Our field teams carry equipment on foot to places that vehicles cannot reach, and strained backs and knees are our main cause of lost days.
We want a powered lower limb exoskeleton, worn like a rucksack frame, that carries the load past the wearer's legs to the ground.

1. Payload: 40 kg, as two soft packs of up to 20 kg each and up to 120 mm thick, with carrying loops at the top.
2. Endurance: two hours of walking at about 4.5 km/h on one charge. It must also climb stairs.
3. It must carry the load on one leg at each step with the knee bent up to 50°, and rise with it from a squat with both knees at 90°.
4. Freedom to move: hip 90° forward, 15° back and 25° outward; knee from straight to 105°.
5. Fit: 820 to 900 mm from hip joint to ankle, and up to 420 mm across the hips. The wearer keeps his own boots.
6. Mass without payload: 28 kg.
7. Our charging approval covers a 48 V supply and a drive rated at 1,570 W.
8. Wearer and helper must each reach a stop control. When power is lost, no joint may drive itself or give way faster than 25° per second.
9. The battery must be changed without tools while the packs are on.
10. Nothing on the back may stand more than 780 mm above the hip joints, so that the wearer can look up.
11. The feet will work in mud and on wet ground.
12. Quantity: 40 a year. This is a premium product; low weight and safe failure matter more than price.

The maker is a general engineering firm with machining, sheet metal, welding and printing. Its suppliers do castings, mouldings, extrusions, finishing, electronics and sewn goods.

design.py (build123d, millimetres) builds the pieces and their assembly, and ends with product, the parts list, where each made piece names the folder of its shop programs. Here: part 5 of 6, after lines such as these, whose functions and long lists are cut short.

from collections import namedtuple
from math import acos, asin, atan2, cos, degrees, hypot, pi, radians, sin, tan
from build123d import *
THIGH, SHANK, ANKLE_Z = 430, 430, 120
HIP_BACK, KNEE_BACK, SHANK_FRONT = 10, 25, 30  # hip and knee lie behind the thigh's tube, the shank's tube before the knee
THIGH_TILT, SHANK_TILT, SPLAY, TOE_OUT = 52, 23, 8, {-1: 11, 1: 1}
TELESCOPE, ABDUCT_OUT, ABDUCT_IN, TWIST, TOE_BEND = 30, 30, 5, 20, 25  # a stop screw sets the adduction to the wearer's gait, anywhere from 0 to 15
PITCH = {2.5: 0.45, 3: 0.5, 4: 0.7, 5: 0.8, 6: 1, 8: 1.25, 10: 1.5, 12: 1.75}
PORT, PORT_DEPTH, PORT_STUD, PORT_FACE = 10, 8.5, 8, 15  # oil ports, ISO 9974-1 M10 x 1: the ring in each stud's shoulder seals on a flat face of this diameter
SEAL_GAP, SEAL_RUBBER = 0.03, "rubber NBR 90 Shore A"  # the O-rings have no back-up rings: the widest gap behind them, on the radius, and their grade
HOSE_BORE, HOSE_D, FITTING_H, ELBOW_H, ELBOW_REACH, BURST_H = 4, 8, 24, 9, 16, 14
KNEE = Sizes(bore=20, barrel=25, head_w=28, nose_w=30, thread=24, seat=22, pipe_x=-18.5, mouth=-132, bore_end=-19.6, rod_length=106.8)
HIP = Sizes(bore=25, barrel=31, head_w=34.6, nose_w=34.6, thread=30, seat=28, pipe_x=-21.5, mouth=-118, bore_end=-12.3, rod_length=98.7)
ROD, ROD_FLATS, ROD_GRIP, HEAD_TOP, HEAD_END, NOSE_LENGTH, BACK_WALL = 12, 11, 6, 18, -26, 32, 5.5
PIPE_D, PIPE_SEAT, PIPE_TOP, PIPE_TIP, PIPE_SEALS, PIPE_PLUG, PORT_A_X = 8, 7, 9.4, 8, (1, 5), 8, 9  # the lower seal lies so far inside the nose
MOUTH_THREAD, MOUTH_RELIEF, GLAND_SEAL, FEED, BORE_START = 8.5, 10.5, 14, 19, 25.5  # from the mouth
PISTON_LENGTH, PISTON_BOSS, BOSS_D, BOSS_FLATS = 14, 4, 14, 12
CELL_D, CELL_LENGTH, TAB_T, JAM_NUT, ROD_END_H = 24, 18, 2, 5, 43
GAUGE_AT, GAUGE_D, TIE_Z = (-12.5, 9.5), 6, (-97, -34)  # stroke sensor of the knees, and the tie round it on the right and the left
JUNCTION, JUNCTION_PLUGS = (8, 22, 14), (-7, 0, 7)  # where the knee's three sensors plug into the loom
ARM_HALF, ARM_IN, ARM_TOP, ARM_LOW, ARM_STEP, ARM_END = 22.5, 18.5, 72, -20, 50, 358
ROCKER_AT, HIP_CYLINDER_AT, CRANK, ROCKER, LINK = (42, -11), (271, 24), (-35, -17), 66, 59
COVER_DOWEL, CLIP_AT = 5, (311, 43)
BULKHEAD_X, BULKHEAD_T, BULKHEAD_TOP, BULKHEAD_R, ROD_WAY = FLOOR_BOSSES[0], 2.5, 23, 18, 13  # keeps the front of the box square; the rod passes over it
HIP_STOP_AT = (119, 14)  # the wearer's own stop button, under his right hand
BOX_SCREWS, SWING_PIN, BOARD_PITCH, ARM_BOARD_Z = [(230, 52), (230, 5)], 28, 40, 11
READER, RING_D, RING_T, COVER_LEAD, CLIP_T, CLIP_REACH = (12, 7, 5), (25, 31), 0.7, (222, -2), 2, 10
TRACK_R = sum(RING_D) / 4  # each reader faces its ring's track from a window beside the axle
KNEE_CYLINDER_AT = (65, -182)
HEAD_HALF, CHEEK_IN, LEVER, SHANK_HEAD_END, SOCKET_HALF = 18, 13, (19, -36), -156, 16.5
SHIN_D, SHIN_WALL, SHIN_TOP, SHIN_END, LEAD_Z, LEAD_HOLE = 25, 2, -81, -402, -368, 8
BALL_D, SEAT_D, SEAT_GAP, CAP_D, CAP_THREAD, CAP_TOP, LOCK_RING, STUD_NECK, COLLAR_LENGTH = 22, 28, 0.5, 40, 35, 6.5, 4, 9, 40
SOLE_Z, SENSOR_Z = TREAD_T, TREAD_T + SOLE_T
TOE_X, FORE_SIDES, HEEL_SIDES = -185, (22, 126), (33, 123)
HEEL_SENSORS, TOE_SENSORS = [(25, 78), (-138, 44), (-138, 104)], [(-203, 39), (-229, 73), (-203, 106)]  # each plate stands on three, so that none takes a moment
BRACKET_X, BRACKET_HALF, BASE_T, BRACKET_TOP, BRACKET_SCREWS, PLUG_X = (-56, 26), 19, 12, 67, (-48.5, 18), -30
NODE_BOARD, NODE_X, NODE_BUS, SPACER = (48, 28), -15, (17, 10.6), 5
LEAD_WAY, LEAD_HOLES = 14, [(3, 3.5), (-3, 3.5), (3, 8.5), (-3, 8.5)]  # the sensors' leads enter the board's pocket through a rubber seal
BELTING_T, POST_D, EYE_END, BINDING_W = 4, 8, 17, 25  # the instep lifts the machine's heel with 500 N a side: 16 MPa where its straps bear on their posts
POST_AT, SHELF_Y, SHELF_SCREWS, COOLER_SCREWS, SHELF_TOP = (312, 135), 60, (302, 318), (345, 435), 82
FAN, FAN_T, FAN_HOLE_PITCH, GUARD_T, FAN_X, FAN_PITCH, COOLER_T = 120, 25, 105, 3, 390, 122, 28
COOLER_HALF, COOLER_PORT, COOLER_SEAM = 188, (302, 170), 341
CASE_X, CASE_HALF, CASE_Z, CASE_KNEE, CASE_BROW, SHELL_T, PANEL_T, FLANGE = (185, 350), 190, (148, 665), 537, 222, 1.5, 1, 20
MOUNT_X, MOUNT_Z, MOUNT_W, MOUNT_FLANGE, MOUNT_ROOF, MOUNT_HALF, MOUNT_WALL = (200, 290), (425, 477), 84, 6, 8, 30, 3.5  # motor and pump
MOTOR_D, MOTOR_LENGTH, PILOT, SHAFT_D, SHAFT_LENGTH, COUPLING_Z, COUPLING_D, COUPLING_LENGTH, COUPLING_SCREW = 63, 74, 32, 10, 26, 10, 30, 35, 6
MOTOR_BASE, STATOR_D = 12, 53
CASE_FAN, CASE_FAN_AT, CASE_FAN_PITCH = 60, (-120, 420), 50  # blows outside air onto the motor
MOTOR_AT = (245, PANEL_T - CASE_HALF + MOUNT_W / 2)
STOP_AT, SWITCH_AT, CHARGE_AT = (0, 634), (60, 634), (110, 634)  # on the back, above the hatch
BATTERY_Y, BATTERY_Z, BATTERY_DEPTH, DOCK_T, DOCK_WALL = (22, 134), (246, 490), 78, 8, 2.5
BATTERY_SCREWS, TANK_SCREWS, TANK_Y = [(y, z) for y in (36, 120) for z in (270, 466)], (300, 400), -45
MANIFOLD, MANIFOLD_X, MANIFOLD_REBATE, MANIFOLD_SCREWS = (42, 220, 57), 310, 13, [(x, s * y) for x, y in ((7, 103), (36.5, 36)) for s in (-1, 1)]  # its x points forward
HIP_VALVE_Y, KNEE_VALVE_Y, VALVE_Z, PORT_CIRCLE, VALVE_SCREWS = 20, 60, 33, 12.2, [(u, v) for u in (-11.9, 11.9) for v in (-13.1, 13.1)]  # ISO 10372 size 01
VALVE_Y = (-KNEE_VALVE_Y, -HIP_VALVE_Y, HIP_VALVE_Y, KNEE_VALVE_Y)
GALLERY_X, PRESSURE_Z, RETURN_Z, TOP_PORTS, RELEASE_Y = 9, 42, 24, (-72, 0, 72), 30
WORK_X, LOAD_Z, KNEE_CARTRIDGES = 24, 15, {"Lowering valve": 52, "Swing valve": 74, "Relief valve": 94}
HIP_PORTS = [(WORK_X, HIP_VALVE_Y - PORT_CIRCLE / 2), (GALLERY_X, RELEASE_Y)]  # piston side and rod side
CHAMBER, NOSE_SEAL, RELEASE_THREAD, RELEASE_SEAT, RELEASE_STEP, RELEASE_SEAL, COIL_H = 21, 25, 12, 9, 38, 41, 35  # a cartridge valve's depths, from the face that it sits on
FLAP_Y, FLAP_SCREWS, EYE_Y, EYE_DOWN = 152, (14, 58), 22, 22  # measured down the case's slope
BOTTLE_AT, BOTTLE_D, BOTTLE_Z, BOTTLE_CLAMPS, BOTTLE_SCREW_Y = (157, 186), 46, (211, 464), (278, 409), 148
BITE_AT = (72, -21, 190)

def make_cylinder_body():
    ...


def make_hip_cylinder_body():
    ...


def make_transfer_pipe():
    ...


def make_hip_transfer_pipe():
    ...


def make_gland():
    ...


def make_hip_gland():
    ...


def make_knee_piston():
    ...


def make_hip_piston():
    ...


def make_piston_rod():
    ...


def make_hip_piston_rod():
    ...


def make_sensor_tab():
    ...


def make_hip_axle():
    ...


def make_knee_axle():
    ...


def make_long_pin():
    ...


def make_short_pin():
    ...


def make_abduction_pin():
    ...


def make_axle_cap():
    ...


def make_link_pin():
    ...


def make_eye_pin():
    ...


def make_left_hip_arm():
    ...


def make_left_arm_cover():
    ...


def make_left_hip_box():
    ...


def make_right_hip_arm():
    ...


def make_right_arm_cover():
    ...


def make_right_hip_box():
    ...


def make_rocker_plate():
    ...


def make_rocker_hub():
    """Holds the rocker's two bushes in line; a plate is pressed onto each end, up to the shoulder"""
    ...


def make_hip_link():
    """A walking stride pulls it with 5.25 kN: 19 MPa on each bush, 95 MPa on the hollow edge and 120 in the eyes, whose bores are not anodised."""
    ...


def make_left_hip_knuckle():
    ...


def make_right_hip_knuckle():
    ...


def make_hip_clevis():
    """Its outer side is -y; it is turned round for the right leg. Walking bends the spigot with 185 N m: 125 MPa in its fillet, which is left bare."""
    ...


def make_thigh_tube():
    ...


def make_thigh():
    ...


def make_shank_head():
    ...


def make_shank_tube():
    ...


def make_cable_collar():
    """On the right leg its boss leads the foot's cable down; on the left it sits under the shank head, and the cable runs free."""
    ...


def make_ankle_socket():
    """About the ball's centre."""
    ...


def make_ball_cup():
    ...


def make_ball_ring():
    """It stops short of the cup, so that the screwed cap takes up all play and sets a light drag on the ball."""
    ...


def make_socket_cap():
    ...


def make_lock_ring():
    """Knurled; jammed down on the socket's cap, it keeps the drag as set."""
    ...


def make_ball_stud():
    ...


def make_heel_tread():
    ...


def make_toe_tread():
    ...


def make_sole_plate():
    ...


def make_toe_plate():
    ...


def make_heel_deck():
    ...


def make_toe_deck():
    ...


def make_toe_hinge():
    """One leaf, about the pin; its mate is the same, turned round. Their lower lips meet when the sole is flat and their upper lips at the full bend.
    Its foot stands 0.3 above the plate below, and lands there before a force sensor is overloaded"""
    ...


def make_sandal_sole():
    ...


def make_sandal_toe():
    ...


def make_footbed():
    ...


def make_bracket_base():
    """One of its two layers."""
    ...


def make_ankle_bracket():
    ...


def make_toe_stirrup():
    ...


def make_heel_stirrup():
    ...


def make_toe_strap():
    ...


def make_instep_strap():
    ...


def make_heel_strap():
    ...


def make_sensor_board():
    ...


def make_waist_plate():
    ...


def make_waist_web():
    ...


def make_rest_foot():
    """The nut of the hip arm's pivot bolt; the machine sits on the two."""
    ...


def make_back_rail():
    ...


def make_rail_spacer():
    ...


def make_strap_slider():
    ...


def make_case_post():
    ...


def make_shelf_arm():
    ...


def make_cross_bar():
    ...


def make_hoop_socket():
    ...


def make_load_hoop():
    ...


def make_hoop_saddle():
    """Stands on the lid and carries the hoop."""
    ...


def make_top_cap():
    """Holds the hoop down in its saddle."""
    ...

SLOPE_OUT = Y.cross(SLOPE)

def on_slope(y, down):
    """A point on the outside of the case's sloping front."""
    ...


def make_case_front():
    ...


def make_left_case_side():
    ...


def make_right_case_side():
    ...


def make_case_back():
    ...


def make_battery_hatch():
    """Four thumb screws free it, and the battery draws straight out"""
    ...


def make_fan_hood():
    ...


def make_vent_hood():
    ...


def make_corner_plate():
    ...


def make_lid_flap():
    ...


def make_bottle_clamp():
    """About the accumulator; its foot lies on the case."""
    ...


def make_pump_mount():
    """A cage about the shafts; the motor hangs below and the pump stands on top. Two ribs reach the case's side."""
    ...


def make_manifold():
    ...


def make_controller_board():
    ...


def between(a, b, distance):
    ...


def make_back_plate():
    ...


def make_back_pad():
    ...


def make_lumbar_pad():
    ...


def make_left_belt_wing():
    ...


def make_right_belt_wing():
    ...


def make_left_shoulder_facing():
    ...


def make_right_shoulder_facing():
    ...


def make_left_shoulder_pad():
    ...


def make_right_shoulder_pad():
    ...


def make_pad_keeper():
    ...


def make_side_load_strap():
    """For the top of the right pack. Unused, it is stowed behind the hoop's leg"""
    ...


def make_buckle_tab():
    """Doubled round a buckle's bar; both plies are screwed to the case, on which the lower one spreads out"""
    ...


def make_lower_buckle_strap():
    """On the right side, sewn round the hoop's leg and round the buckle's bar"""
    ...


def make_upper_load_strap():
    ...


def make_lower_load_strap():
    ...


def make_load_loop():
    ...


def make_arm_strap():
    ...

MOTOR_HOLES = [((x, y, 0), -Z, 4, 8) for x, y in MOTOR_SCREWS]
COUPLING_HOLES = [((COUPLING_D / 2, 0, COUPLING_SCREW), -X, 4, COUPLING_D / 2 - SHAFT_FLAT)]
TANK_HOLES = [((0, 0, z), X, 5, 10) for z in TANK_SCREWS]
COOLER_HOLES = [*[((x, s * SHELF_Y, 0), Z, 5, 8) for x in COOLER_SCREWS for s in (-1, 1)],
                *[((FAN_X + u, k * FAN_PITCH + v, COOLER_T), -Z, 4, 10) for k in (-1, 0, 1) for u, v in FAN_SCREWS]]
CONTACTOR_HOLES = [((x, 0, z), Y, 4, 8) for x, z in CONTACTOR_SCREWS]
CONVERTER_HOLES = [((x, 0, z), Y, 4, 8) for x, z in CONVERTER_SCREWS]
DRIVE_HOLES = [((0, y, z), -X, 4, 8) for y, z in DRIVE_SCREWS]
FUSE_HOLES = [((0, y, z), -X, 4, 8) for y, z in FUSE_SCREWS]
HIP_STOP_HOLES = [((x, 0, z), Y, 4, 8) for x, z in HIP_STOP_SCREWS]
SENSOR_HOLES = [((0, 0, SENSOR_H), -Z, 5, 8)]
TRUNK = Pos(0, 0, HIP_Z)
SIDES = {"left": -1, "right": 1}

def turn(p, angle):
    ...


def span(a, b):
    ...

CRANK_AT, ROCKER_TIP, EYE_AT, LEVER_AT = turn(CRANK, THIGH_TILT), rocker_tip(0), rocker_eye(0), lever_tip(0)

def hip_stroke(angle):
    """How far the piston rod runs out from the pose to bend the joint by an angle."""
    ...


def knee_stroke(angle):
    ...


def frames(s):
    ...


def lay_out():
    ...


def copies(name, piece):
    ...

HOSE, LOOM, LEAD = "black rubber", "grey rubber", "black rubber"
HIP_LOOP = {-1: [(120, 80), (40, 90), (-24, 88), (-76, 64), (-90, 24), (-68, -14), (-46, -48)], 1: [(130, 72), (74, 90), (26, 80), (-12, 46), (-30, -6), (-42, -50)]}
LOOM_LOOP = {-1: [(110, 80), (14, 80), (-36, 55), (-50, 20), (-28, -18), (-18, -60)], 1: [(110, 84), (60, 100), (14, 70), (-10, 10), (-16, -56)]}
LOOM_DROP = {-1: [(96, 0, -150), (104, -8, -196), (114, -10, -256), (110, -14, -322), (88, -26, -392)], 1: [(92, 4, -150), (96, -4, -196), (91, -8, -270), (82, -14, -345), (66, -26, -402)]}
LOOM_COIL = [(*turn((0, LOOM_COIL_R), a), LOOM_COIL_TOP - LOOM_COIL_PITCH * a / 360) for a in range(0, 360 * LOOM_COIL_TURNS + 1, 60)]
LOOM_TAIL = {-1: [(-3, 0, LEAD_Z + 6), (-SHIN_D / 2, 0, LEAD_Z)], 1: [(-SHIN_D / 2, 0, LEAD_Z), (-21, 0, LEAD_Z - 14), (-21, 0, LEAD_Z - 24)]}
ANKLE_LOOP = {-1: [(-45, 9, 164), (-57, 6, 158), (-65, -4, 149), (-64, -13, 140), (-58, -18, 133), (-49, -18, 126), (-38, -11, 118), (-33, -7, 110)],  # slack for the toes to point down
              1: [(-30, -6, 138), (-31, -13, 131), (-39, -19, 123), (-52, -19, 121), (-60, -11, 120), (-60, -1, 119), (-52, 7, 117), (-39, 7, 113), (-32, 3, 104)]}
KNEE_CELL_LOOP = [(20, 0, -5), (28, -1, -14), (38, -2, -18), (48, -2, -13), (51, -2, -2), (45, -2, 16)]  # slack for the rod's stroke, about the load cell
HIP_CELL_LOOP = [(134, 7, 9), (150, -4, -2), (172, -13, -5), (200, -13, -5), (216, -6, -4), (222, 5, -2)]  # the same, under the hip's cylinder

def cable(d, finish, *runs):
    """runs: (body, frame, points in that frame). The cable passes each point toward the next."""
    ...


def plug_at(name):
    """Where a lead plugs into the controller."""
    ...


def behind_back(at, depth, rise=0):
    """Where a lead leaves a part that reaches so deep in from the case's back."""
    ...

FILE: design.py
def lay_leg_cables(side, s):
    f = frames(s)
    on = lambda name, points, body=None: (f"{side} {body or name}".replace("_", " "), f[name], [(x, -s * y, z) for x, y, z in points])
    own = lambda name, points, body=None: (f"{side} {body or name}".replace("_", " "), f[name], points)
    trunk = lambda points: ("trunk", TRUNK, [(x, s * y, z) for x, y, z in points])
    floor, spout = CASE_Z[0] + SHELL_T, (MANIFOLD_X - WORK_X - ELBOW_REACH, MANIFOLD[1] / 2 + ELBOW_H)
    for k, (knee_x, hip_x, z, top) in enumerate(((PORT_A_X, PORT_A_X, LOAD_Z, HEAD_TOP + BURST_H), (KNEE.pipe_x, HIP.pipe_x, VALVE_Z, HEAD_TOP))):
        start = [(*spout, floor + z), (spout[0] - 4, spout[1], floor + z), (246 - 10 * k, 119, 146), (240 - 10 * k, 128 - 4 * k, 104), (208 - 4 * k, 148 - 8 * k, 76)]
        loop = [(u + (7 if u < 0 else 0) * k, 36 + 8 * k, v - 7 * k * (v > 40)) for u, v in HIP_LOOP[s]]
        cable(HOSE_D, HOSE, trunk(start), on("arm", loop), on("thigh", [(48 - 12 * k, 26 + 7 * k, -78 - 6 * k)], "clevis"), own("knee_barrel", [(knee_x, 0, top + FITTING_H + rise) for rise in (12 + 6 * k, 0)]))
        (x, y), elbow = (MANIFOLD_X - HIP_PORTS[k][0], HIP_PORTS[k][1]), lambda y: (hip_x, s * y, HEAD_TOP + ELBOW_H)
        cable(HOSE_D, HOSE, trunk([(x, y, floor - FITTING_H), (x, y, floor - FITTING_H - 10), (x - 18, y + 28, 86 - 10 * k), (268 - 10 * k, 110, 74 - 12 * k), (256 - 12 * k, 166, 66 - 4 * k)]),
              on("arm", [(274 - 14 * k, 54, 38 - 22 * k)]), own("hip_barrel", [elbow(34), elbow(ELBOW_REACH)]))
    board = (ARM_END + SPACER + 4, 10, ARM_BOARD_Z)
    behind = [(ARM_END + 10, 34, ARM_BOARD_Z + 8), (350, 40, 30), (300, 34, 46), *[(CLIP_AT[0] + x, ARM_HALF + 4.2, CLIP_AT[1] - CLIP_REACH) for x in (12, 0, -12)]]
    top = [plug_at(side + " leg"), *([(318, 146, 500), (312, 158, 440)] if s > 0 else [(314, -10, 500), (306, -80, 410)])]
    slack = [(194, 170, 110), (173, 182, 108), (156, 206, 108), (134, 214, 116), (112, 208, 124), (96, 205, 109), (112, 204, 94), (150, 200, 88), (190, 180, 78)] if s > 0 else []
    cable(5, "red rubber" if s > 0 else LEAD, ("trunk", TRUNK, top), trunk([(312, 160, 300), (232, 140, 214), (218, 131, 146), (212, 158, 108), *slack, (232, 182, 70)]),
          on("arm", [(262, 40, 40), (300, 40, 30), (345, 42, 8), (ARM_END + 10, 32, 0), (board[0], 12, 0)]))
    cable(6, LOOM, on("arm", [board, *behind, (220, 32, 62), *[(u, 30 if v > 70 else 52, v) for u, v in LOOM_LOOP[s]]]), on("thigh", [(66, 26, -104)], "clevis"), on("thigh", LOOM_DROP[s]),
          on("shank", [(12, -27, -34), (-6, -16, -36), (-24, -3, -48), (-SHANK_FRONT, 0, SHIN_TOP + 12)]), on("shin", [(-3, 3, SHIN_TOP - 4), *LOOM_COIL, (6, 2, LEAD_Z + 54), (6, 0, LEAD_Z + 36), (3, 0, LEAD_Z + 18), *LOOM_TAIL[s]]))
    cable(6 if s < 0 else 4, "red rubber" if s < 0 else LEAD, on("shin", LOOM_TAIL[s][-1:]), on("foot", ANKLE_LOOP[s][:2], "shin"), on("foot", [*ANKLE_LOOP[s][2:], (PLUG_X, 0, BRACKET_TOP + 28)]))
    cable(3, LEAD, own("foot", [(PLUG_X, 0, BRACKET_TOP - 12), (PLUG_X, 1, BRACKET_TOP - 24), (NODE_X - NODE_BUS[0], NODE_BUS[1] - 2, 32), (NODE_X - NODE_BUS[0], NODE_BUS[1], SENSOR_Z + SPACER + 4)]))
    knee, hip = (ROD_END_H + nut + CELL_LENGTH / 2 - span(*ends) for nut, ends in ((JAM_NUT, (KNEE_CYLINDER_AT, LEVER_AT)), (0, (HIP_CYLINDER_AT, EYE_AT))))
    back, high = KNEE.seat / 2 + BACK_WALL + JUNCTION[0] / 2, HEAD_END + JUNCTION[2] + 8
    plug = lambda k: [(back, JUNCTION_PLUGS[k], HEAD_END - drop) for drop in (16, 8)]
    cable(4, LEAD, own("knee_barrel", [(back, 0, high), (back, 0, high + 8)]), on("thigh", LOOM_DROP[s][:1]))
    cable(3, LEAD, own("knee_barrel", [(CELL_D / 2, 0, knee), *[(x, y, knee + z) for x, y, z in KNEE_CELL_LOOP]], "knee rod"), own("knee_barrel", [(27, -3, -120), (20, -7, -70), *plug(0)]))
    cable(3, LEAD, own("knee_barrel", [(GAUGE_AT[0], 12.5, -70), (-6, 19, -72), (10, 16, -68), (back, 2, -54), *plug(1)]))
    cable(2.5, LEAD, own("shank", [(-TRACK_R, HEAD_HALF, 0), (-10, 24, -8), (8, 23, -18), (26, 23, -22)]), own("knee_barrel", [(14, 18, knee)], "knee rod"), own("knee_barrel", [(26, 9, -120), (20, 8, -70), *plug(2)]))
    lead_x, lead_z = COVER_LEAD
    cable(3, LEAD, own("hip_barrel", [(-CELL_D / 2, 0, hip), (-17, 0, hip + 4)], "hip rod"),
          on("arm", [(BULKHEAD_X + 18, 9, BULKHEAD_TOP), *HIP_CELL_LOOP, (lead_x, 15, lead_z), (lead_x, 26, lead_z), (lead_x + 16, 36, lead_z), (300, 44, -8), (345, 34, 18), (ARM_END + 9, 28, 20), (board[0], 12, 20)]))
    cable(2.5, LEAD, on("arm", [(TRACK_R, ARM_IN + READER[2], 0), (TRACK_R + 8, 30, 8), (60, 28, 24), (200, 29, 24), (300, 30, 46), (345, 32, 38), (ARM_END + 9, 26, 26), (board[0], 12, 24)]))
    if s > 0:
        x, z = HIP_STOP_AT
        cable(4, LEAD, on("arm", [(x + 19, -38, z), (x + 33, -38, z + 4), (178, -34, 62), (198, -8, 86)]),
              trunk([(206, 190, 100), (220, 156, 118), (220, 141, 150), (230, 152, 220), (286, 156, 400), (280, 136, 570), (280, 36, 630), *behind_back(STOP_AT, 42, -4)[::-1]]))
    level = SENSOR_Z + 4
    for k, ((x, y), (u, v)) in enumerate(zip([*HEEL_SENSORS, TOE_SENSORS[0]], LEAD_HOLES)):
        way, lane, z = (-1 if x > 0 else 1), NODE_X + u, SENSOR_Z + v
        run = [(x + way * 12.5, y, level), (x + way * 24, y, level)]
        via = [(-156, 58, level), (-120, 62, level)] if x < TOE_X else []
        cable(2.5, LEAD, on("foot", run, "toe" if x < TOE_X else "foot"), on("foot", [*via, (lane - 14 * (x < 0), 38 + 4 * k, z), (lane, 24, z), (lane, 16, z), (lane, 12, z)]))
    for a, b in zip(TOE_SENSORS, TOE_SENSORS[1:]):
        cable(2.5, LEAD, on("foot", [(*between(a, b, 12.5), level), (*between(b, a, 12.5), level)], "toe"))


def lay_cables():
    inside = lambda d, finish, *points: cable(d, finish, ("trunk", TRUNK, list(points)))
    gallery, pump, floor = MANIFOLD_X - GALLERY_X, MOTOR_AT[1] + 40, CASE_Z[0] + SHELL_T
    gallery_end = lambda s, z: [(gallery, s * (MANIFOLD[1] / 2 + FITTING_H + out), floor + z) for out in (0, 6)]
    cooler = lambda s: [(COOLER_PORT[0] - out, s * COOLER_PORT[1], SHELF_TOP + COOLER_T / 2) for out in (0, 12)]
    inside(10, HOSE, (233, TANK_Y, 452), (234, TANK_Y - 2, 474), (242, -76, 504), (245, pump, 507))
    inside(HOSE_D, HOSE, (245, pump, 531), (247, -80, 530), (284, -24, 480), (gallery, 0, 380), (gallery, 0, floor + MANIFOLD[2] + 84))
    inside(HOSE_D, HOSE, *gallery_end(1, PRESSURE_Z), (278, 166, 196), (242, 156, 184), (231, 141, 149), (218, 140, 120), (190, 157, 116), (168, 172, 112), (162, 183, 121))
    inside(HOSE_D, HOSE, *gallery_end(-1, RETURN_Z), (280, -162, 176), (254, -153, 170), (246, -140, 146), (256, -150, 110), *cooler(-1)[::-1])
    inside(HOSE_D, HOSE, *cooler(1), (262, 152, 112), (253, 134, 149), (246, 128, 196), (228, 90, 218), (214, 40, 218), (226, -32, 222), (233, TANK_Y, 250))
    inside(HOSE_D, HOSE, (157, 168, 182), (158, 156, 180), (165, 144, 164), (178, 134, 136), (204, 129, 122), (230, 130, 132), (242, 137, 154), (258, 152, 171), (282, 161, 174), *gallery_end(1, RETURN_Z)[::-1])
    dock, fuse = lambda z: [(CASE_X[0] + SHELL_T + x, BATTERY_Y[0] - 9, z) for x in (30, 44)], lambda y, z: [(CASE_X[1] - x, y, z) for x in (33, 21)]
    inside(5, "red rubber", *dock(458), (280, -10, 446), *fuse(-35, 435))
    inside(5, "red rubber", *fuse(-35, 445)[::-1], (296, -40, 474), (270, -56, 560), (232, -120, 578), (226, -151, 578))
    inside(5, "red rubber", (226, -151, 590), (240, -120, 596), (290, -84, 596), (CASE_X[1] - 29, -80, 594))
    inside(5, LEAD, (CASE_X[1] - 29, -50, 594), (296, -30, 570), (262, 4, 494), *dock(476)[::-1])
    motor = lambda angle: [(*[a + b for a, b in zip(MOTOR_AT, turn((0, MOTOR_D / 2 + out), angle))], MOUNT_Z[0] - MOTOR_BASE / 2) for out in (14, 0)]
    inside(10, "orange rubber", (CASE_X[1] - 29, -90, 510), (308, -90, 507), (294, -94, 452), *motor(45))
    inside(4, LEAD, (CASE_X[1] - 29, -60, 510), (304, -64, 500), (272, -82, 446), *motor(15))
    inside(3, "red rubber", *fuse(-22, 445)[::-1], (306, -8, 478), (300, 36, 570), *behind_back(SWITCH_AT, 29, -9.5)[::-1])
    inside(3, "red rubber", *behind_back(SWITCH_AT, 29), (292, 34, 600), (292, -24, 520), (310, -74, 472), (322, -116, 466), (329, -130.8, 470))
    inside(3, LEAD, *dock(470), (290, -20, 462), (316, -100, 476), (324, -130.8, 484))
    inside(4, LEAD, (329, -130.8, 530), (314, -116, 560), (306, -60, 610), (318, -6, 600), plug_at("24 V in"))
    inside(4, LEAD, plug_at("servo drive"), (316, -6, 540), (310, -24, 548), (CASE_X[1] - 29, -32, 550))
    inside(3, LEAD, plug_at("stop button"), (316, 88, 604), (292, 50, 644), *behind_back(STOP_AT, 42, 4)[::-1])
    inside(3, LEAD, (218, -151, 584), (224, -126, 606), (270, -30, 630), (312, 60, 606), (320, 116, 584), plug_at("contactor"))
    charge = lambda dz: [*behind_back(CHARGE_AT, 16, dz), (298, 100, 580 + 2 * dz), (284, 40, 506 + dz)]
    inside(3, "red rubber", *charge(2), (298, -2, 476), *fuse(-10, 445))
    inside(3, LEAD, *charge(-2), (262, 12, 482), *dock(465)[::-1])
    for k, y in enumerate(VALVE_Y):
        inside(3, LEAD, plug_at(f"valve {len(VALVE_Y) - k}"), (320, 22 + 12 * k, 514), (312 - 4 * k, 10, 490), (276 - 3 * k, 8, 330), (266 - 3 * k, 6, 244), (248, y * 0.8, 216), (236, y, 188))
    inside(3, LEAD, plug_at("oil pressure"), (322, 70, 512), (322, 10, 494), (322, 4, 330), (312, -36, 276), (gallery, -TOP_PORTS[2], floor + MANIFOLD[2] + 46))
    lane = lambda name, x: [plug_at(name), (326, 134, plug_at(name)[2] - 8), (x, 146, 490), (x - 16, 148, 300)]  # beside the battery's way out
    middle_lane = lambda name, x: [plug_at(name), (x + 4, 112, plug_at(name)[2] - 6), (x, 60, 512), (x, 8, 496), (x, -4, 340)]
    inside(3, LEAD, *lane("dump valve", 322), (222, 130, 200), (213, 124, 146), (192, 144, 134), (172, 166, 141))
    for side, s in SIDES.items():
        inside(3, LEAD, *middle_lane("safety valves", 314 + 2 * s), (326, s * 14, 256), *[(gallery + out, s * RELEASE_Y, floor + MANIFOLD[2] + 18) for out in (20, 10)])
        for k, (output, valve) in enumerate((("safety valves", "Lowering valve"), (side + " swing valve", "Swing valve"))):
            down = lane(output, 325 + 3 * k) if s > 0 else [*middle_lane(output, 309 + 9 * k), (296 + 4 * k, -100, 290)]
            inside(3, LEAD, *down, (244 + 4 * k, s * 110, 196), (240 + 4 * k, s * 110, 142), *[(MANIFOLD_X - WORK_X - out, s * KNEE_CARTRIDGES[valve], floor - 20) for out in (20, 10)])
    for k in (-1, 0, 1):
        inside(3, LEAD, *lane("fans", 335 + 3 * k), (258, 111, 196), (252, 111, 138), (276, 112, 110 + 3 * k), (304, 104, 112 + 2 * k), *[(314, 50 + 54 * k, 116)] * (k < 1), (318, k * 104, 118), (FAN_X - 59, k * 106, 122))
    inside(3, LEAD, *middle_lane("fans", 306)[:-1], (312, -30, 416), *[(CASE_X[1] - 14, CASE_FAN_AT[0] + CASE_FAN / 2 + out, CASE_FAN_AT[1]) for out in (12, -0.5)])
    inside(9, "white rubber", (180, 124, 500), (160, 124, 524), (132, 124, 529), (114, 125, 506), (112, 124, 464), (104, 108, 380), (100, 40, 300), (102, 16, 240), (94, -12, 196), (BITE_AT[0] + 8, *BITE_AT[1:]), BITE_AT)  # drinking tube
    eye = lambda s, y: tuple(on_slope(s * (EYE_Y + y), EYE_DOWN - 3) + SLOPE_OUT * 17)
    hank = [tuple(on_slope(56 * cos(k * pi / 3), 68 + 16 * sin(k * pi / 3) + 0.3 * k) + SLOPE_OUT * (3 + 0.3 * k)) for k in range(16)]
    inside(4, "#9a948a rubber", eye(1, -6), eye(1, 14), *hank, eye(-1, 14), eye(-1, -6))
    for side, s in SIDES.items():
        lay_leg_cables(side, s)


# ---- The product
def thread(male, d, pitch, start, end):
    return {"male": male, "d": d, "pitch": pitch, "from": [0, 0, start], "to": [0, 0, end]}


def female(holes):
    return [{"male": False, "d": d, "pitch": PITCH[d], "from": list(at), "to": list(Vector(at) + way * depth)} for at, way, d, depth in holes]


def made(folder, material, finish, **more):
    return {"folder": folder, "material": material, "finish": finish, **more}


def sold(name, material, finish, grams, threads=None):
    return {"bought": name, "material": material, "finish": finish, "grams": grams, **({"threads": threads} if threads else {})}


PORT_THREAD = [thread(True, PORT, 1, -PORT_STUD, 0)]
PISTON_THREAD = [thread(False, 8, PITCH[8], 0, PISTON_LENGTH + PISTON_BOSS)]
PIECES = {
    "Cylinder body": made("cylinder_body", "aluminium 7075-T6", "#96745a anodised aluminium", threads=[thread(False, KNEE.thread, 1, KNEE.mouth, KNEE.mouth + MOUTH_THREAD)]),
    "Hip cylinder body": made("hip_cylinder_body", "aluminium 7075-T6", "#96745a anodised aluminium", threads=[thread(False, HIP.thread, 1, HIP.mouth, HIP.mouth + MOUTH_THREAD)]),
    "Transfer pipe": made("transfer_pipe", "brass C360", "brass"),
    "Hip transfer pipe": made("hip_transfer_pipe", "brass C360", "brass"),
    "Gland": made("gland", "aluminium 7075-T6", "#96745a anodised aluminium", threads=[thread(True, KNEE.thread, 1, 2, MOUTH_THREAD + 1)]),
    "Hip gland": made("hip_gland", "aluminium 7075-T6", "#96745a anodised aluminium", threads=[thread(True, HIP.thread, 1, 2, MOUTH_THREAD + 1)]),
    "Knee piston": made("knee_piston", "aluminium 7075-T6", "aluminium", threads=PISTON_THREAD),
    "Hip piston": made("hip_piston", "aluminium 7075-T6", "aluminium", threads=PISTON_THREAD),
    "Piston rod": made("piston_rod", "alloy steel 42CrMo4", "chrome", threads=[thread(True, 8, PITCH[8], KNEE.rod_length + 2.5, KNEE.rod_length + 16)]),
    "Hip piston rod": made("hip_piston_rod", "alloy steel 42CrMo4", "chrome", threads=[thread(True, 8, PITCH[8], HIP.rod_length + 2.5, HIP.rod_length + 16)]),
    "Sensor tab": made("sensor_tab", "aluminium 6061-T6", "aluminium"),
    "Toe plate": made("toe_plate", "aluminium 6061-T6", "aluminium"),
    "Toe deck": made("toe_deck", "aluminium 6061-T6", "aluminium"),
    "Bracket base": made("bracket_base", "aluminium 6061-T6", "aluminium"),
    "Hoop socket": made("hoop_socket", "aluminium 6061-T6", "aluminium"),
    "Sole plate": made("sole_plate", "aluminium 7075-T6", "aluminium"),
    "Heel deck": made("heel_deck", "aluminium 7075-T6", "aluminium"),
    "Long pin": made("long_pin", "alloy steel 42CrMo4", "nickel"),
    "Short pin": made("short_pin", "alloy steel 42CrMo4", "nickel"),
    "Abduction pin": made("abduction_pin", "alloy steel 42CrMo4", "nickel"),
    "Link pin": made("link_pin", "alloy steel 42CrMo4", "blackened steel"),
    "Eye pin": made("eye_pin", "alloy steel 42CrMo4", "blackened steel"),
    "Hip axle": made("hip_axle", "alloy steel 42CrMo4", "nickel"),
    "Knee axle": made("knee_axle", "alloy steel 42CrMo4", "nickel"),
    "Axle cap": made("axle_cap", "stainless steel 303", "stainless steel"),
    "Left hip arm": made("left_hip_arm", "aluminium 7075-T6", "#c4b99c paint"),
    "Right hip arm": made("right_hip_arm", "aluminium 7075-T6", "#c4b99c paint"),
    "Left arm cover": made("left_arm_cover", "aluminium 7075-T6", "#c4b99c paint"),
    "Right arm cover": made("right_arm_cover", "aluminium 7075-T6", "#c4b99c paint"),
    "Left hip knuckle": made("left_hip_knuckle", "aluminium 7075-T6", "#c4b99c paint"),
    "Right hip knuckle": made("right_hip_knuckle", "aluminium 7075-T6", "#c4b99c paint"),
    "Thigh": made("thigh", "aluminium 7075-T6", "#c4b99c paint"),
    "Thigh tube": made("thigh_tube", "aluminium 7075-T6", "#c4b99c anodised aluminium"),
    "Left hip box": made("left_hip_box", "PA12", "#d2a386 paint"),
    "Right hip box": made("right_hip_box", "PA12", "#d2a386 paint"),
    "Rocker plate": made("rocker_plate", "aluminium 7075-T6", "aluminium"),
    "Rocker hub": made("rocker_hub", "aluminium 7075-T6", "aluminium"),
    "Hip link": made("hip_link", "aluminium 7075-T6", "aluminium"),
    "Hip clevis": made("hip_clevis", "aluminium 7075-T6", "aluminium"),
    "Manifold": made("manifold", "aluminium 7075-T6", "aluminium"),
    "Shank head": made("shank_head", "aluminium 7075-T6", "#4d403a paint"),
    "Ankle bracket": made("ankle_bracket", "aluminium 6061-T6", "#4d403a paint", threads=[thread(False, 10, PITCH[10], BRACKET_TOP - 15, BRACKET_TOP)]),
    "Heel tread": made("heel_tread", "rubber NR", "black rubber"),
    "Toe tread": made("toe_tread", "rubber NR", "black rubber"),
    "Shank tube": made("shank_tube", "aluminium 7075-T6", "#1c1c1e anodised aluminium"),
    "Cable collar": made("cable_collar", "PA12", "#4d403a plastic"),
    "Ankle socket": made("ankle_socket", "aluminium 7075-T6", "black paint", threads=[thread(True, CAP_THREAD, 1, -3, CAP_TOP + LOCK_RING + 1)]),
    "Socket cap": made("socket_cap", "aluminium 7075-T6", "black paint", threads=[thread(False, CAP_THREAD, 1, -3, CAP_TOP)]),
    "Lock ring": made("lock_ring", "aluminium 7075-T6", "black paint", threads=[thread(False, CAP_THREAD, 1, 0, LOCK_RING)]),
    "Ball cup": made("ball_cup", "acetal (POM)", "white plastic"),
    "Ball ring": made("ball_ring", "acetal (POM)", "white plastic"),
    "Ball stud": made("ball_stud", "alloy steel 42CrMo4", "chrome", threads=[thread(True, 10, PITCH[10], BRACKET_TOP - ANKLE_Z - 14, BRACKET_TOP - ANKLE_Z - 3)]),
    "Toe hinge": made("toe_hinge", "aluminium 7075-T6", "#3a3a42 anodised aluminium"),
    "Sandal sole": made("sandal_sole", "foam", "#3a3a42 rubber"),
    "Sandal toe": made("sandal_toe", "foam", "#3a3a42 rubber"),
    "Footbed": made("footbed", "fabric", "#75625a rubber"),
    "Toe stirrup": made("toe_stirrup", "leather", "#5e402c rubber"),
    "Heel stirrup": made("heel_stirrup", "fabric", "#5e402c rubber"),
    "Toe strap": made("toe_strap", "fabric", "#232126 rubber"),
    "Instep strap": made("instep_strap", "fabric", "#232126 rubber"),
    "Heel strap": made("heel_strap", "fabric", "#232126 rubber"),
    "Upper load strap": made("upper_load_strap", "fabric", "#232126 rubber"),
    "Lower load strap": made("lower_load_strap", "fabric", "#232126 rubber"),
    "Side load strap": made("side_load_strap", "fabric", "#232126 rubber"),
    "Buckle tab": made("buckle_tab", "fabric", "#232126 rubber"),
    "Lower buckle strap": made("lower_buckle_strap", "fabric", "#232126 rubber"),
    "Load loop": made("load_loop", "fabric", "#232126 rubber"),
    "Arm strap": made("arm_strap", "fabric", "#232126 rubber"),
    "Pad keeper": made("pad_keeper", "fabric", "#232126 rubber"),
    "Sensor board": made("sensor_board", "FR4", "green plastic"),
    "Controller board": made("controller_board", "FR4", "green plastic"),
    "Waist plate": made("waist_plate", "aluminium 6061-T6", "black paint"),
    "Waist web": made("waist_web", "aluminium 6061-T6", "black paint"),
    "Rest foot": made("rest_foot", "aluminium 6061-T6", "black paint"),
    "Rail spacer": made("rail_spacer", "aluminium 6061-T6", "black paint"),
    "Case post": made("case_post", "aluminium 6061-T6", "black paint"),
    "Shelf arm": made("shelf_arm", "aluminium 6061-T6", "black paint"),
    "Cross bar": made("cross_bar", "aluminium 6061-T6", "black paint"),
    "Back rail": made("back_rail", "aluminium 6063-T6", "aluminium"),
    "Strap slider": made("strap_slider", "PA12", "black plastic"),
    "Top cap": made("top_cap", "PA12", "black plastic"),
    "Hoop saddle": made("hoop_saddle", "PA12", "black plastic"),
    "Bottle clamp": made("bottle_clamp", "PA12", "black plastic"),
    "Load hoop": made("load_hoop", "aluminium 6061-T6", "black paint"),
    "Case front": made("case_front", "aluminium 5052-H32", "#232126 paint"),
    "Back plate": made("back_plate", "aluminium 5052-H32", "#232126 paint"),
    "Left case side": made("left_case_side", "aluminium 5052-H32", "#8f8a98 paint"),
    "Right case side": made("right_case_side", "aluminium 5052-H32", "#8f8a98 paint"),
    "Case back": made("case_back", "aluminium 5052-H32", "#8f8a98 paint"),
    "Battery hatch": made("battery_hatch", "aluminium 5052-H32", "#8f8a98 paint"),
    "Fan hood": made("fan_hood", "aluminium 5052-H32", "#8f8a98 paint"),
    "Vent hood": made("vent_hood", "aluminium 5052-H32", "#8f8a98 paint"),
    "Corner plate": made("corner_plate", "brass C260", "#d9cfb4 paint"),
    "Lid flap": made("lid_flap", "leather", "#66644f rubber"),
    "Pump mount": made("pump_mount", "aluminium 6061-T6", "aluminium"),
    "Back pad": made("back_pad", "foam", "#6d5b3a rubber"),
    "Left belt wing": made("left_belt_wing", "fabric", "#75643f rubber"),
    "Right belt wing": made("right_belt_wing", "fabric", "#75643f rubber"),
    "Lumbar pad": made("lumbar_pad", "foam", "#a39a6e rubber"),
    "Left shoulder facing": made("left_shoulder_facing", "fabric", "#5d4a33 rubber"),
    "Right shoulder facing": made("right_shoulder_facing", "fabric", "#5d4a33 rubber"),
    "Left shoulder pad": made("left_shoulder_pad", "foam", "#5d4a33 rubber"),
    "Right shoulder pad": made("right_shoulder_pad", "foam", "#5d4a33 rubber"),
    "Left wing pad": made("left_wing_pad", "foam", "#75643f rubber"),
    "Right wing pad": made("right_wing_pad", "foam", "#75643f rubber"),
    "Belt strap": made("belt_strap", "fabric", "#63424a rubber"),
    "Left belt front": made("left_belt_front", "fabric", "#63424a rubber"),
    "Right belt front": made("right_belt_front", "fabric", "#63424a rubber"),
    "Chest tail": made("chest_tail", "fabric", "#63424a rubber"),
    "Chest strap": made("chest_strap", "fabric", "#63424a rubber"),
    "Left shoulder webbing": made("left_shoulder_webbing", "fabric", "#7d6850 rubber"),
    "Right shoulder webbing": made("right_shoulder_webbing", "fabric", "#7d6850 rubber"),
    "Left shoulder anchor": made("left_shoulder_anchor", "fabric", "#7d6850 rubber"),
    "Right shoulder anchor": made("right_shoulder_anchor", "fabric", "#7d6850 rubber"),
    "Pad band": made("pad_band", "fabric", "#b5713a rubber"),
    "Button screw M3x6": {"bought": "ISO7380 M3x6"},
    "Button screw M3x12": {"bought": "ISO7380 M3x12"},
    "Button screw M4x8": {"bought": "ISO7380 M4x8", "finish": "stainless steel"},
    "Button screw M4x10": {"bought": "ISO7380 M4x10"},
    "Button screw M4x12": {"bought": "ISO7380 M4x12"},
    "Button screw M4x14": {"bought": "ISO7380 M4x14"},
    "Button screw M4x16": {"bought": "ISO7380 M4x16", "finish": "stainless steel"},
    "Button screw M4x20": {"bought": "ISO7380 M4x20"},
    "Button screw M4x35": {"bought": "ISO7380 M4x35", "finish": "stainless steel"},
    "Button screw M5x6": {"bought": "ISO7380 M5x6"},
    "Button screw M5x10": {"bought": "ISO7380 M5x10", "finish": "stainless steel"},
    "Button screw M5x12": {"bought": "ISO7380 M5x12"},
    "Button screw M5x30": {"bought": "ISO7380 M5x30"},
    "Button screw M6x8": {"bought": "ISO7380 M6x8", "finish": "stainless steel"},
    "Cap screw M4x12": {"bought": "ISO4762 M4x12"},
    "Cap screw M4x18": {"bought": "ISO4762 M4x18"},
    "Cap screw M4x22": {"bought": "ISO4762 M4x22"},
    "Cap screw M5x12": {"bought": "ISO4762 M5x12"},
    "Cap screw M5x16": {"bought": "ISO4762 M5x16"},
    "Cap screw M5x60": {"bought": "ISO4762 M5x60", "finish": "stainless steel"},
    "Countersunk screw M5x12": {"bought": "ISO10642 M5x12"},
    "Countersunk screw M6x25": {"bought": "ISO10642 M6x25"},
    "Countersunk screw M6x35": {"bought": "ISO10642 M6x35"},
    "Countersunk screw M6x40": {"bought": "ISO10642 M6x40"},
    "Pivot bolt": {"bought": "ISO4762 M12x100"},
    "Tapping screw": {"bought": "TAPPING 3.5x32"},
    "Clinch nut M4": {"bought": "CLINCH M4"},
    "Clinch nut M6": {"bought": "CLINCH M6"},
    "Standoff M3x8": {"bought": "STANDOFF M3x8"},
    "Rivet 3x2.5": {"bought": "RIVET 3x2.5"},
    "Rivet 4x3.2": {"bought": "RIVET 4x3.2"},
    "Rivet 4x5": {"bought": "RIVET 4x5"},
    "Rivet 4x6.5": {"bought": "RIVET 4x6.5"},
    "Jam nut": {"bought": "ISO4035 M10"},
    "Toe pin": sold("headed clevis pin 6 x 44, hardened, with groove for DIN 6799", "steel", "zinc steel", 10.4),
    "E-clip": {"bought": "DIN6799 5"},
    "Dowel 5x12": sold("hardened dowel pin 5 m6 x 12, steel, ISO 8734", "steel", "steel", 1.8),
    "Dowel 6x16": sold("hardened dowel pin 6 m6 x 16, steel, ISO 8734", "steel", "steel", 3.5),
    "Dowel 6x35": sold("hardened dowel pin 6 m6 x 35, steel, ISO 8734", "steel", "steel", 7.7),
    "O-ring 5x1": {"bought": "ORING 5.3x1", "material": SEAL_RUBBER},
    "O-ring 6x1": {"bought": "ORING 6.3x1", "material": SEAL_RUBBER},
    "O-ring 7x1": {"bought": "ORING 7.3x1", "material": SEAL_RUBBER},
    "O-ring 19x1.5": {"bought": "ORING 19.3x1.5", "material": SEAL_RUBBER},
    "O-ring 25x1.5": {"bought": "ORING 25.3x1.5", "material": SEAL_RUBBER},
    "Flanged bush 10x9": sold("flanged composite bush 10 x 12 x 9", "steel", "zinc steel", 3.3),
    "Flanged bush 10x12": sold("flanged composite bush 10 x 12 x 12", "steel", "zinc steel", 4.2),
    "Flanged bush 15x12": sold("flanged composite bush 15 x 17 x 12", "steel", "zinc steel", 6),
    "Flanged bush 16x12": sold("flanged composite bush 16 x 18 x 12", "steel", "zinc steel", 6.5),
    "Flanged bush 25x10": sold("flanged plain bush 25 x 28 x 10, flange 30, fibre-filled bearing plastic, 80 MPa", "PA6-GF30", "dark grey plastic", 2),
    "Plain bush 30x15": sold("plain bush 30 x 32 x 15, fibre-filled bearing plastic, 80 MPa", "PA6-GF30", "dark grey plastic", 2.1),
    "Wrapped bush 12x12": sold("wrapped composite bush 12 x 14 x 12", "steel", "zinc steel", 3.5),
    "Wrapped bush 14x20": sold("wrapped composite bush 14 x 16 x 20", "steel", "zinc steel", 7),
    "Dog screw": sold("dog point set screw ISO 4028 M6 x 8, with a thread-locking patch", "steel", "blackened steel", 1.5, [thread(True, 6, 1, 1.5, 8)]),
    "Flanged screw M5x6": sold("flanged button head screw ISO 7380-2 M5 x 6", "steel", "blackened steel", 2, [thread(True, 5, PITCH[5], -6, 0)]),
    "Stop screw": sold("flat point set screw ISO 4026 M10 x 16, 45H, with nylon locking patch", "steel", "zinc steel", 6, [thread(True, 10, PITCH[10], 0, 16)]),
    "Thumb screw": sold("knurled thumb screw DIN 653 M4 x 8", "steel", "blackened steel", 6, [thread(True, 4, PITCH[4], -8, 0)]),
    "Set screw M4x8": {"bought": "ISO4026 M4x8"},
    "Pipe plug": sold("taper screw plug DIN906 M8x1, steel, hexagon socket 4", "steel", "zinc steel", 2.5, [thread(True, 8, 1, -PIPE_PLUG, 0)]),
    "Bonded seal": sold("bonded seal M5, 5.7 x 9.2 x 1, nitrile, 400 bar", "steel", "zinc steel", 0.3),
    "Cover grommet": sold("cable bush 3 x 6 for a 4 mm wall", "rubber EPDM", "black rubber", 0.2),
    "Guide band": sold("split PTFE bronze guide band 20 x 17 x 4", "PTFE", "brown plastic", 1) | {"flexible": True},
    "Hip guide band": sold("split PTFE bronze guide band 25 x 22 x 4", "PTFE", "brown plastic", 1.3) | {"flexible": True},
    "Piston seal": sold("NBR piston seal for a groove 20 x 15 x 3", "rubber NBR", "black rubber", 0.6),
    "Hip piston seal": sold("NBR piston seal for a groove 25 x 20 x 3", "rubber NBR", "black rubber", 0.7),
    "Rod seal": sold("polyurethane rod seal for a groove 12 x 17 x 4", "TPU", "blue rubber", 0.5),
    "Wiper": sold("NBR lip wiper for an open groove 12 x 16 x 2.5", "rubber NBR", "black rubber", 0.3),
    "Stroke sensor": sold("linear position sensor 6 mm, 72 mm stroke, 5 V in, 0.3 to 3 V out", "stainless steel", "stainless steel", 9),
    "Stroke sensor rod": sold("linear position sensor 6 mm, 72 mm stroke, 5 V in, 0.3 to 3 V out", "stainless steel", "chrome", 5),
    "Load cell": sold("in-line load cell 10 kN, 22 across flats, M8 and M10 studs, with amplifier, 5 V in, 0.3 to 3 V out", "stainless steel", "blackened steel", 55,
                      [thread(True, 8, PITCH[8], 0, 12), thread(True, 10, PITCH[10], -CELL_LENGTH - 18, -CELL_LENGTH)]),
    "Rod end": sold("PTFE-lined rod end SI10, M10 female, 14 kN", "zinc steel", "zinc steel", 55, [thread(False, 10, PITCH[10], ROD_END_H - 20, ROD_END_H)]),
    "Rod end ball": sold("PTFE-lined rod end SI10, M10 female, 14 kN", "bearing steel", "chrome", 17),
    "Hose fitting": sold("hose end DN4, swivel stud ISO 9974-2 M10 x 1 with captive NBR face seal, 315 bar", "steel", "zinc steel", 16, PORT_THREAD),
    "Hose elbow": sold("swivel elbow hose end DN4, stud ISO 9974-2 M10 x 1 with captive NBR face seal, 315 bar", "steel", "zinc steel", 20, PORT_THREAD),
    "Port plug": sold("screw plug ISO 9974-4 M10 x 1 with captive NBR face seal", "steel", "zinc steel", 6, PORT_THREAD),
    "Filter": sold("pressure filter 10 micron with check valve, stud ISO 9974-2 M10 x 1 with captive NBR face seal, 250 bar", "aluminium", "aluminium", 110, PORT_THREAD),
    "Pressure sensor": sold("pressure transducer 250 bar, stud ISO 9974-2 M10 x 1 with captive NBR face seal, 0.5 to 4.5 V", "stainless steel", "stainless steel", 45, PORT_THREAD),
    "Relief valve": sold("cartridge relief valve, stud ISO 9974-2 M10 x 1 with captive NBR face seal, set to 210 bar", "steel", "zinc steel", 45, PORT_THREAD),
    "Lowering valve": sold("cartridge solenoid seat valve, normally closed, free reverse flow, 0.2 mm bypass orifice, M10 x 1 with captive NBR face seal, 250 bar, 24 V 4 W", "steel", "black paint", 70, PORT_THREAD),
    "Swing valve": sold("cartridge solenoid seat valve, normally closed, tight both ways, 10 L/min at 5 bar, M10 x 1 with captive NBR face seal, 250 bar, 24 V 4 W", "steel", "black paint", 70, PORT_THREAD),
    "Hip release valve": sold("cartridge 3/2 solenoid seat valve; without current P is shut and A drains to T through a 0.15 mm orifice, and fills freely; M12 x 1.5 with captive NBR face seal, 250 bar, 24 V 4 W",
                              "steel", "black paint", 80, [thread(True, RELEASE_THREAD, 1.5, -PORT_STUD, 0)]),
    "Burst valve": sold("hose burst valve, shuts at 6 L/min but for a 0.2 mm orifice, ISO 9974 M10 x 1 with captive NBR face seal, 315 bar", "steel", "zinc steel", 16,
                        [*PORT_THREAD, thread(False, PORT, 1, BURST_H - PORT_DEPTH, BURST_H)]),
    "Servo valve": sold("direct-drive servo valve ISO 10372 size 01 with its own amplifier for a differential command of -5 to 5 V, float-centre spool, centred at 0 V and without current, 7 L/min, leakage 0.05 L/min, 280 bar, 24 V 5 W", "aluminium", "#3b4a66 paint", 190),
    "Servo motor": sold("brushless outrunner servo motor 63 x 74, 48 V, 149 rpm/V, 2.5 N m at 6000 rpm continuous in forced air (1570 W), with Hall sensors and thermistor", "aluminium", "black paint", 500, female(MOTOR_HOLES)),
    "Motor shaft": sold("brushless outrunner servo motor 63 x 74, 48 V, 149 rpm/V, 2.5 N m at 6000 rpm continuous in forced air (1570 W), with Hall sensors and thermistor", "steel", "steel", 330),
    "Coupling": sold("jaw coupling 30 x 35, bores 10 and 8 with flat, 7.5 N m", "aluminium", "aluminium", 48, female(COUPLING_HOLES)),
    "Piston pump": sold("axial piston pump 0.75 mL a turn, 250 bar, 6000 rpm, with built-in relief valve set to 230 bar", "steel", "stainless steel", 410),
    "Pump shaft": sold("axial piston pump 0.75 mL a turn, 250 bar, 6000 rpm, with built-in relief valve set to 230 bar", "steel", "steel", 15),
    "Floor grommet": sold("edge grommet strip for 1.5 mm sheet, 180 long", "rubber EPDM", "black rubber", 3),
    "Cable clip": sold("P-clip cord grip for a 6 mm cable, M4 hole, nylon", "PA6", "black plastic", 0.6),
    "Cable tie": sold("cable tie 3.5 x 140", "PA6", "dark grey plastic", 0.5),
    "Tube end bush": sold("ribbed cable bush for the end of a 25 x 2 tube", "PA6", "black plastic", 1.5),
    "Tube grommet": sold("cable grommet 6 x 8", "rubber EPDM", "black rubber", 0.1),
    "Lead seal": sold("slide-in cable grommet 14 x 12 for a 3 mm wall, four holes 2.5, IP67", "rubber NBR", "black rubber", 1.2),

    "Reservoir": sold("diaphragm oil reservoir 0.6 L, gas-charged to 4 bar, filled with ISO VG 15", "aluminium", "aluminium", 800, female(TANK_HOLES)),
    "Accumulator": sold("gas accumulator 0.25 L, 250 bar, composite shell", "aluminium", "#1e9cc8 paint", 480, [thread(True, PORT, 1, BOTTLE_Z[0] - 22, BOTTLE_Z[0] - 14)]),
    "Safety block": sold("accumulator shut-off and dump valve with 0.3 mm orifice, 24 V 6 W, 250 bar", "aluminium", "black paint", 140, [thread(False, PORT, 1, BOTTLE_Z[0] - 23, BOTTLE_Z[0] - 14)]),
    "Oil cooler": sold("oil cooler core 376 x 126 x 28", "aluminium", "black paint", 560, female(COOLER_HOLES)),
    "Fan": sold("axial fan 120 x 120 x 25, 24 V 4 W, 135 m3/h", "PBT-GF30", "black plastic", 120),
    "Case fan": sold("axial fan 60 x 60 x 25, 24 V 2.4 W, 45 m3/h", "PBT-GF30", "black plastic", 60),
    "Fan guard": sold("finger guard for a 120 mm fan, 5.5 mm gaps", "PA6", "black plastic", 22),
    "Battery": sold("slide-in lithium-ion pack 14S5P of 4 Ah 18650 cells, 50 V 20 Ah 40 A with protection board and thermistor", "ABS", "#2d4f8a plastic", 3650),
    "Battery dock": sold("latching dock with shrouded blade contacts, 60 V 60 A", "PA6", "black plastic", 145),
    "Main switch": sold("toggle switch M12, on-off, SPST, 6 A 60 V DC", "brass", "chrome", 24, [thread(True, 12, 1, 0.5, 12)]),
    "Main switch nut": sold("panel nut M12 x 1", "brass", "chrome", 1.2, [thread(False, 12, 1, 0, 2.5)]),
    "Switch guard": sold("side guard for an M12 toggle switch", "aluminium", "black paint", 8),
    "Case washer": sold("penny washer M6, 30 x 1.5", "steel", "zinc steel", 8),
    "Lock nut M4": {"bought": "ISO10511 M4"},
    "Lock nut M6": {"bought": "ISO7040 M6"},
    "Strap washer": sold("large washer ISO7093 M4, 12 x 1", "steel", "zinc steel", 0.8),
    "Contactor": sold("DC contactor 60 V 50 A, 24 V coil", "PBT-GF30", "black plastic", 90, female(CONTACTOR_HOLES)),
    "Converter": sold("DC converter 48 V to 24 V, 100 W", "aluminium", "aluminium", 160, female(CONVERTER_HOLES)),
    "Servo drive": sold("servo drive 48 V, 40 A, 60 A peak, CAN", "aluminium", "#3b4a66 paint", 260, female(DRIVE_HOLES)),
    "Fuse holder": sold("three-way fuse holder with 50 A, 5 A and 5 A fuses, 70 V", "PA6-GF30", "black plastic", 40, female(FUSE_HOLES)),
    "Stop button": sold("latching emergency stop switch, 22 mm panel hole, 2 NC, 24 V 6 A", "PA6", "red plastic", 45, [thread(True, 22, 1.5, -12, 0)]),
    "Stop button nut": sold("panel nut M22 x 1.5", "PA6", "black plastic", 2, [thread(False, 22, 1.5, 0, 6)]),
    "Hip stop button": sold("cased latching emergency stop switch, 30 mm mushroom, 2 NC, 24 V 3 A", "PA6", "red plastic", 45, female(HIP_STOP_HOLES)),
    "Charge socket": sold("panel socket GX16, 3 poles, 7 A", "brass", "chrome", 12, [thread(True, 16, 1, -10, 0)]),
    "Charge socket nut": sold("panel nut M16 x 1", "brass", "chrome", 3, [thread(False, 16, 1, 0, 3)]),
    "Charge cap": sold("dust cap GX16", "rubber EPDM", "black rubber", 2),
    "Foot socket": sold("M8 sensor socket with its plug, 4 poles, keyed", "brass", "chrome", 12, [thread(True, 8, 1, -12, 0)]),
    "Knee junction": sold("moulded three-way sensor splitter with its keyed M5 plugs", "TPU", "black plastic", 9),
    "Foot sensor": sold("three-axis force sensor 2.5 kN, 25 x 18, with amplifier and daisy-chain SPI, 5 V", "aluminium", "blackened steel", 24, [thread(True, 5, PITCH[5], -5.5, 0), *female(SENSOR_HOLES)]),
    "Encoder ring": sold("magnetic encoder ring 31 x 25, absolute track on its face", "steel", "blackened steel", 1.2),
    "Encoder reader": sold("magnetic encoder reader, absolute 14 bit, 5 V", "PA6", "black plastic", 1),
    "Board spacer": sold("nylon spacer 3.2 x 5.5 x 5", "PA6", "white plastic", 0.1),
    "Handle": sold("strap handle 78 x 24", "rubber", "black rubber", 10),
    "Eye bolt": sold("M6 eye bolt with captive snap hook, stainless", "stainless steel", "stainless steel", 18, [thread(True, 6, 1, -9, 0)]),
    "Snap hook": sold("M6 eye bolt with captive snap hook, stainless", "stainless steel", "stainless steel", 20),
    "Snap shackle": sold("swivel snap shackle 50 mm with ring, stainless", "stainless steel", "stainless steel", 28),
    "Ratchet buckle": sold("binding ratchet buckle 25 mm", "PA6", "black plastic", 14),
    "Toe ladder": sold("toothed binding ladder strap 19 x 160", "TPU", "#232126 rubber", 7),
    "Instep ladder": sold("toothed binding ladder strap 19 x 180, with an eye 25 x 4 for an 8 mm post", "TPU", "#232126 rubber", 11),
    "Binding post": sold("sleeve nut M6 x 8, flat head 17, hexagon socket 4", "stainless steel", "stainless steel", 4.3, [thread(False, 6, PITCH[6], -2 * BELTING_T, -0.8)]),
    "Binding washer": sold("large washer ISO7093 M6, 18 x 1.6, black", "stainless steel", "blackened steel", 2.8),
    "Binding keeper": sold("elastic strap keeper 25 mm", "rubber EPDM", "#3a3a42 rubber", 0.5),
    "Belt adjuster": sold("ladder lock 38 mm", "acetal", "#d8d2d4 plastic", 7),
    "Strap adjuster": sold("ladder lock 25 mm", "acetal", "#d8d2d4 plastic", 3),
    "Tail keeper": sold("sew-on strap keeper 25 mm", "acetal", "#d8d2d4 plastic", 3),
    "D ring": sold("strap ring 22 mm", "acetal", "#d8d2d4 plastic", 2),
    "Bite valve": sold("bite valve with shut-off handle, for a 9 mm drinking tube", "acetal", "#d8d2d4 plastic", 4),
    "Belt buckle": sold("side release buckle 38 mm", "acetal", "#d8d2d4 plastic", 18),
    "Chest buckle": sold("side release buckle 38 mm, adjustable at both ends", "acetal", "black plastic", 18),
    "Chest slider": sold("sew-on strap keeper 38 mm", "acetal", "black plastic", 4),
    "Load buckle 38": sold("ladder lock 38 mm", "acetal", "black plastic", 6),
    "Load buckle 50": sold("ladder lock 50 mm", "acetal", "black plastic", 8),
}


def stride(forward, lift, pitch):
    """Hip and knee strokes, and ankle and toe angles, that move an ankle forward and up from the pose, the foot pitched toes-down."""
    thigh, shank = turn((KNEE_BACK - HIP_BACK, -THIGH), THIGH_TILT), turn((-SHANK_FRONT, -SHANK), -SHANK_TILT)
    a, b, slope = hypot(*thigh), hypot(*shank), lambda v: degrees(atan2(-v[0], -v[1]))
    ankle = (thigh[0] + shank[0] - forward, thigh[1] + shank[1] + lift)
    reach = hypot(*ankle)
    hip = slope(ankle) + degrees(acos((a * a + reach * reach - b * b) / (2 * a * reach))) - slope(thigh)
    knee = 180 - degrees(acos((a * a + b * b - reach * reach) / (2 * a * b))) - slope(thigh) + slope(shank)
    return hip_stroke(hip), knee_stroke(knee), round(knee - hip - pitch, 1), min(max(pitch, 0), TOE_BEND) * (lift < 200)


GAIT = [(130, 12, 0), (20, 8, 0), (-90, 8, 0), (-200, 60, 17), (-300, 125, 32), (-150, 220, 42), (130, 300, 10), (330, 130, -8)]


def beat(k):
    move = {"pump": 720 * (k - 1 if k >= 0 else len(GAIT) + 2)}
    for side, phase in zip(SIDES, (0, len(GAIT) // 2)):
        angles = stride(*GAIT[(k + phase) % len(GAIT)]) if k >= 0 else [0] * 4
        move |= {f"{side} {name}": v for name, v in zip(("hip rod", "knee rod", "ankle.turn", "toe"), angles)}
        swinging = k >= 0 and GAIT[(k + phase) % len(GAIT)][1] > 200
        move |= {side + " abduction": 5 * swinging, side + " hip rotation": 6 * swinging, side + " hip width": 0}
    return {"move": move, "seconds": 0.6, "steady": k > 2}


if __name__ == "__main__":
    lay_out()
    lay_cables()
    assembly = Compound(children=[
        *copies("Cylinder body", make_cylinder_body()),  # Cylinder body
        *copies("Hip cylinder body", make_hip_cylinder_body()),  # Hip cylinder body
        *copies("Transfer pipe", make_transfer_pipe()),  # Transfer pipe
        *copies("Hip transfer pipe", make_hip_transfer_pipe()),  # Hip transfer pipe
        *copies("Gland", make_gland()),  # Gland
        *copies("Hip gland", make_hip_gland()),  # Hip gland
        *copies("Knee piston", make_knee_piston()),  # Knee piston
        *copies("Hip piston", make_hip_piston()),  # Hip piston
        *copies("Piston rod", make_piston_rod()),  # Piston rod
        *copies("Hip piston rod", make_hip_piston_rod()),  # Hip piston rod
        *copies("Sensor tab", make_sensor_tab()),  # Sensor tab
        *copies("Toe plate", make_toe_plate()),  # Toe plate
        *copies("Toe deck", make_toe_deck()),  # Toe deck
        *copies("Bracket base", make_bracket_base()),  # Bracket base
        *copies("Hoop socket", make_hoop_socket()),  # Hoop socket
        *copies("Sole plate", make_sole_plate()),  # Sole plate
        *copies("Heel deck", make_heel_deck()),  # Heel deck
        *copies("Long pin", make_long_pin()),  # Long pin
        *copies("Short pin", make_short_pin()),  # Short pin
        *copies("Abduction pin", make_abduction_pin()),  # Abduction pin
        *copies("Link pin", make_link_pin()),  # Link pin
        *copies("Eye pin", make_eye_pin()),  # Eye pin
        *copies("Hip axle", make_hip_axle()),  # Hip axle
        *copies("Knee axle", make_knee_axle()),  # Knee axle
        *copies("Axle cap", make_axle_cap()),  # Axle cap
        *copies("Left hip arm", make_left_hip_arm()),  # Left hip arm
        *copies("Right hip arm", make_right_hip_arm()),  # Right hip arm
        *copies("Left arm cover", make_left_arm_cover()),  # Left arm cover
        *copies("Right arm cover", make_right_arm_cover()),  # Right arm cover
        *copies("Left hip knuckle", make_left_hip_knuckle()),  # Left hip knuckle
        *copies("Right hip knuckle", make_right_hip_knuckle()),  # Right hip knuckle
        *copies("Thigh", make_thigh()),  # Thigh
        *copies("Thigh tube", make_thigh_tube()),  # Thigh tube
        *copies("Left hip box", make_left_hip_box()),  # Left hip box
        *copies("Right hip box", make_right_hip_box()),  # Right hip box
        *copies("Rocker plate", make_rocker_plate()),  # Rocker plate
        *copies("Rocker hub", make_rocker_hub()),  # Rocker hub
        *copies("Hip link", make_hip_link()),  # Hip link
        *copies("Hip clevis", make_hip_clevis()),  # Hip clevis
        *copies("Manifold", make_manifold()),  # Manifold
        *copies("Shank head", make_shank_head()),  # Shank head
        *copies("Ankle bracket", make_ankle_bracket()),  # Ankle bracket
        *copies("Heel tread", make_heel_tread()),  # Heel tread
        *copies("Toe tread", make_toe_tread()),  # Toe tread
        *copies("Shank tube", make_shank_tube()),  # Shank tube
        *copies("Cable collar", make_cable_collar()),  # Cable collar
        *copies("Ankle socket", make_ankle_socket()),  # Ankle socket
        *copies("Socket cap", make_socket_cap()),  # Socket cap
        *copies("Lock ring", make_lock_ring()),  # Lock ring
        *copies("Ball cup", make_ball_cup()),  # Ball cup
        *copies("Ball ring", make_ball_ring()),  # Ball ring
        *copies("Ball stud", make_ball_stud()),  # Ball stud
        *copies("Toe hinge", make_toe_hinge()),  # Toe hinge
        *copies("Sandal sole", make_sandal_sole()),  # Sandal sole
        *copies("Sandal toe", make_sandal_toe()),  # Sandal toe
        *copies("Footbed", make_footbed()),  # Footbed
        *copies("Toe stirrup", make_toe_stirrup()),  # Toe stirrup
        *copies("Heel stirrup", make_heel_stirrup()),  # Heel stirrup
        *copies("Toe strap", make_toe_strap()),  # Toe strap
        *copies("Instep strap", make_instep_strap()),  # Instep strap
        *copies("Heel strap", make_heel_strap()),  # Heel strap
        *copies("Upper load strap", make_upper_load_strap()),  # Upper load strap
        *copies("Lower load strap", make_lower_load_strap()),  # Lower load strap
        *copies("Side load strap", make_side_load_strap()),  # Side load strap
        *copies("Buckle tab", make_buckle_tab()),  # Buckle tab
        *copies("Lower buckle strap", make_lower_buckle_strap()),  # Lower buckle strap
        *copies("Load loop", make_load_loop()),  # Load loop
        *copies("Arm strap", make_arm_strap()),  # Arm strap
        *copies("Pad keeper", make_pad_keeper()),  # Pad keeper
        *copies("Sensor board", make_sensor_board()),  # Sensor board
        *copies("Controller board", make_controller_board()),  # Controller board
        *copies("Waist plate", make_waist_plate()),  # Waist plate
        *copies("Waist web", make_waist_web()),  # Waist web
        *copies("Rest foot", make_rest_foot()),  # Rest foot
        *copies("Rail spacer", make_rail_spacer()),  # Rail spacer
        *copies("Case post", make_case_post()),  # Case post
        *copies("Shelf arm", make_shelf_arm()),  # Shelf arm
        *copies("Cross bar", make_cross_bar()),  # Cross bar
        *copies("Back rail", make_back_rail()),  # Back rail
        *copies("Strap slider", make_strap_slider()),  # Strap slider
        *copies("Top cap", make_top_cap()),  # Top cap
        *copies("Hoop saddle", make_hoop_saddle()),  # Hoop saddle
        *copies("Bottle clamp", make_bottle_clamp()),  # Bottle clamp
        *copies("Load hoop", make_load_hoop()),  # Load hoop
        *copies("Case front", make_case_front()),  # Case front
        *copies("Back plate", make_back_plate()),  # Back plate
        *copies("Left case side", make_left_case_side()),  # Left case side
        *copies("Right case side", make_right_case_side()),  # Right case side
        *copies("Case back", make_case_back()),  # Case back
        *copies("Battery hatch", make_battery_hatch()),  # Battery hatch
        *copies("Fan hood", make_fan_hood()),  # Fan hood
        *copies("Vent hood", make_vent_hood()),  # Vent hood
        *copies("Corner plate", make_corner_plate()),  # Corner plate
        *copies("Lid flap", make_lid_flap()),  # Lid flap
        *copies("Pump mount", make_pump_mount()),  # Pump mount
        *copies("Back pad", make_back_pad()),  # Back pad
        *copies("Left belt wing", make_left_belt_wing()),  # Left belt wing
        *copies("Right belt wing", make_right_belt_wing()),  # Right belt wing
        *copies("Lumbar pad", make_lumbar_pad()),  # Lumbar pad
        *copies("Left shoulder facing", make_left_shoulder_facing()),  # Left shoulder facing
        *copies("Right shoulder facing", make_right_shoulder_facing()),  # Right shoulder facing
        *copies("Left shoulder pad", make_left_shoulder_pad()),  # Left shoulder pad
        *copies("Right shoulder pad", make_right_shoulder_pad()),  # Right shoulder pad
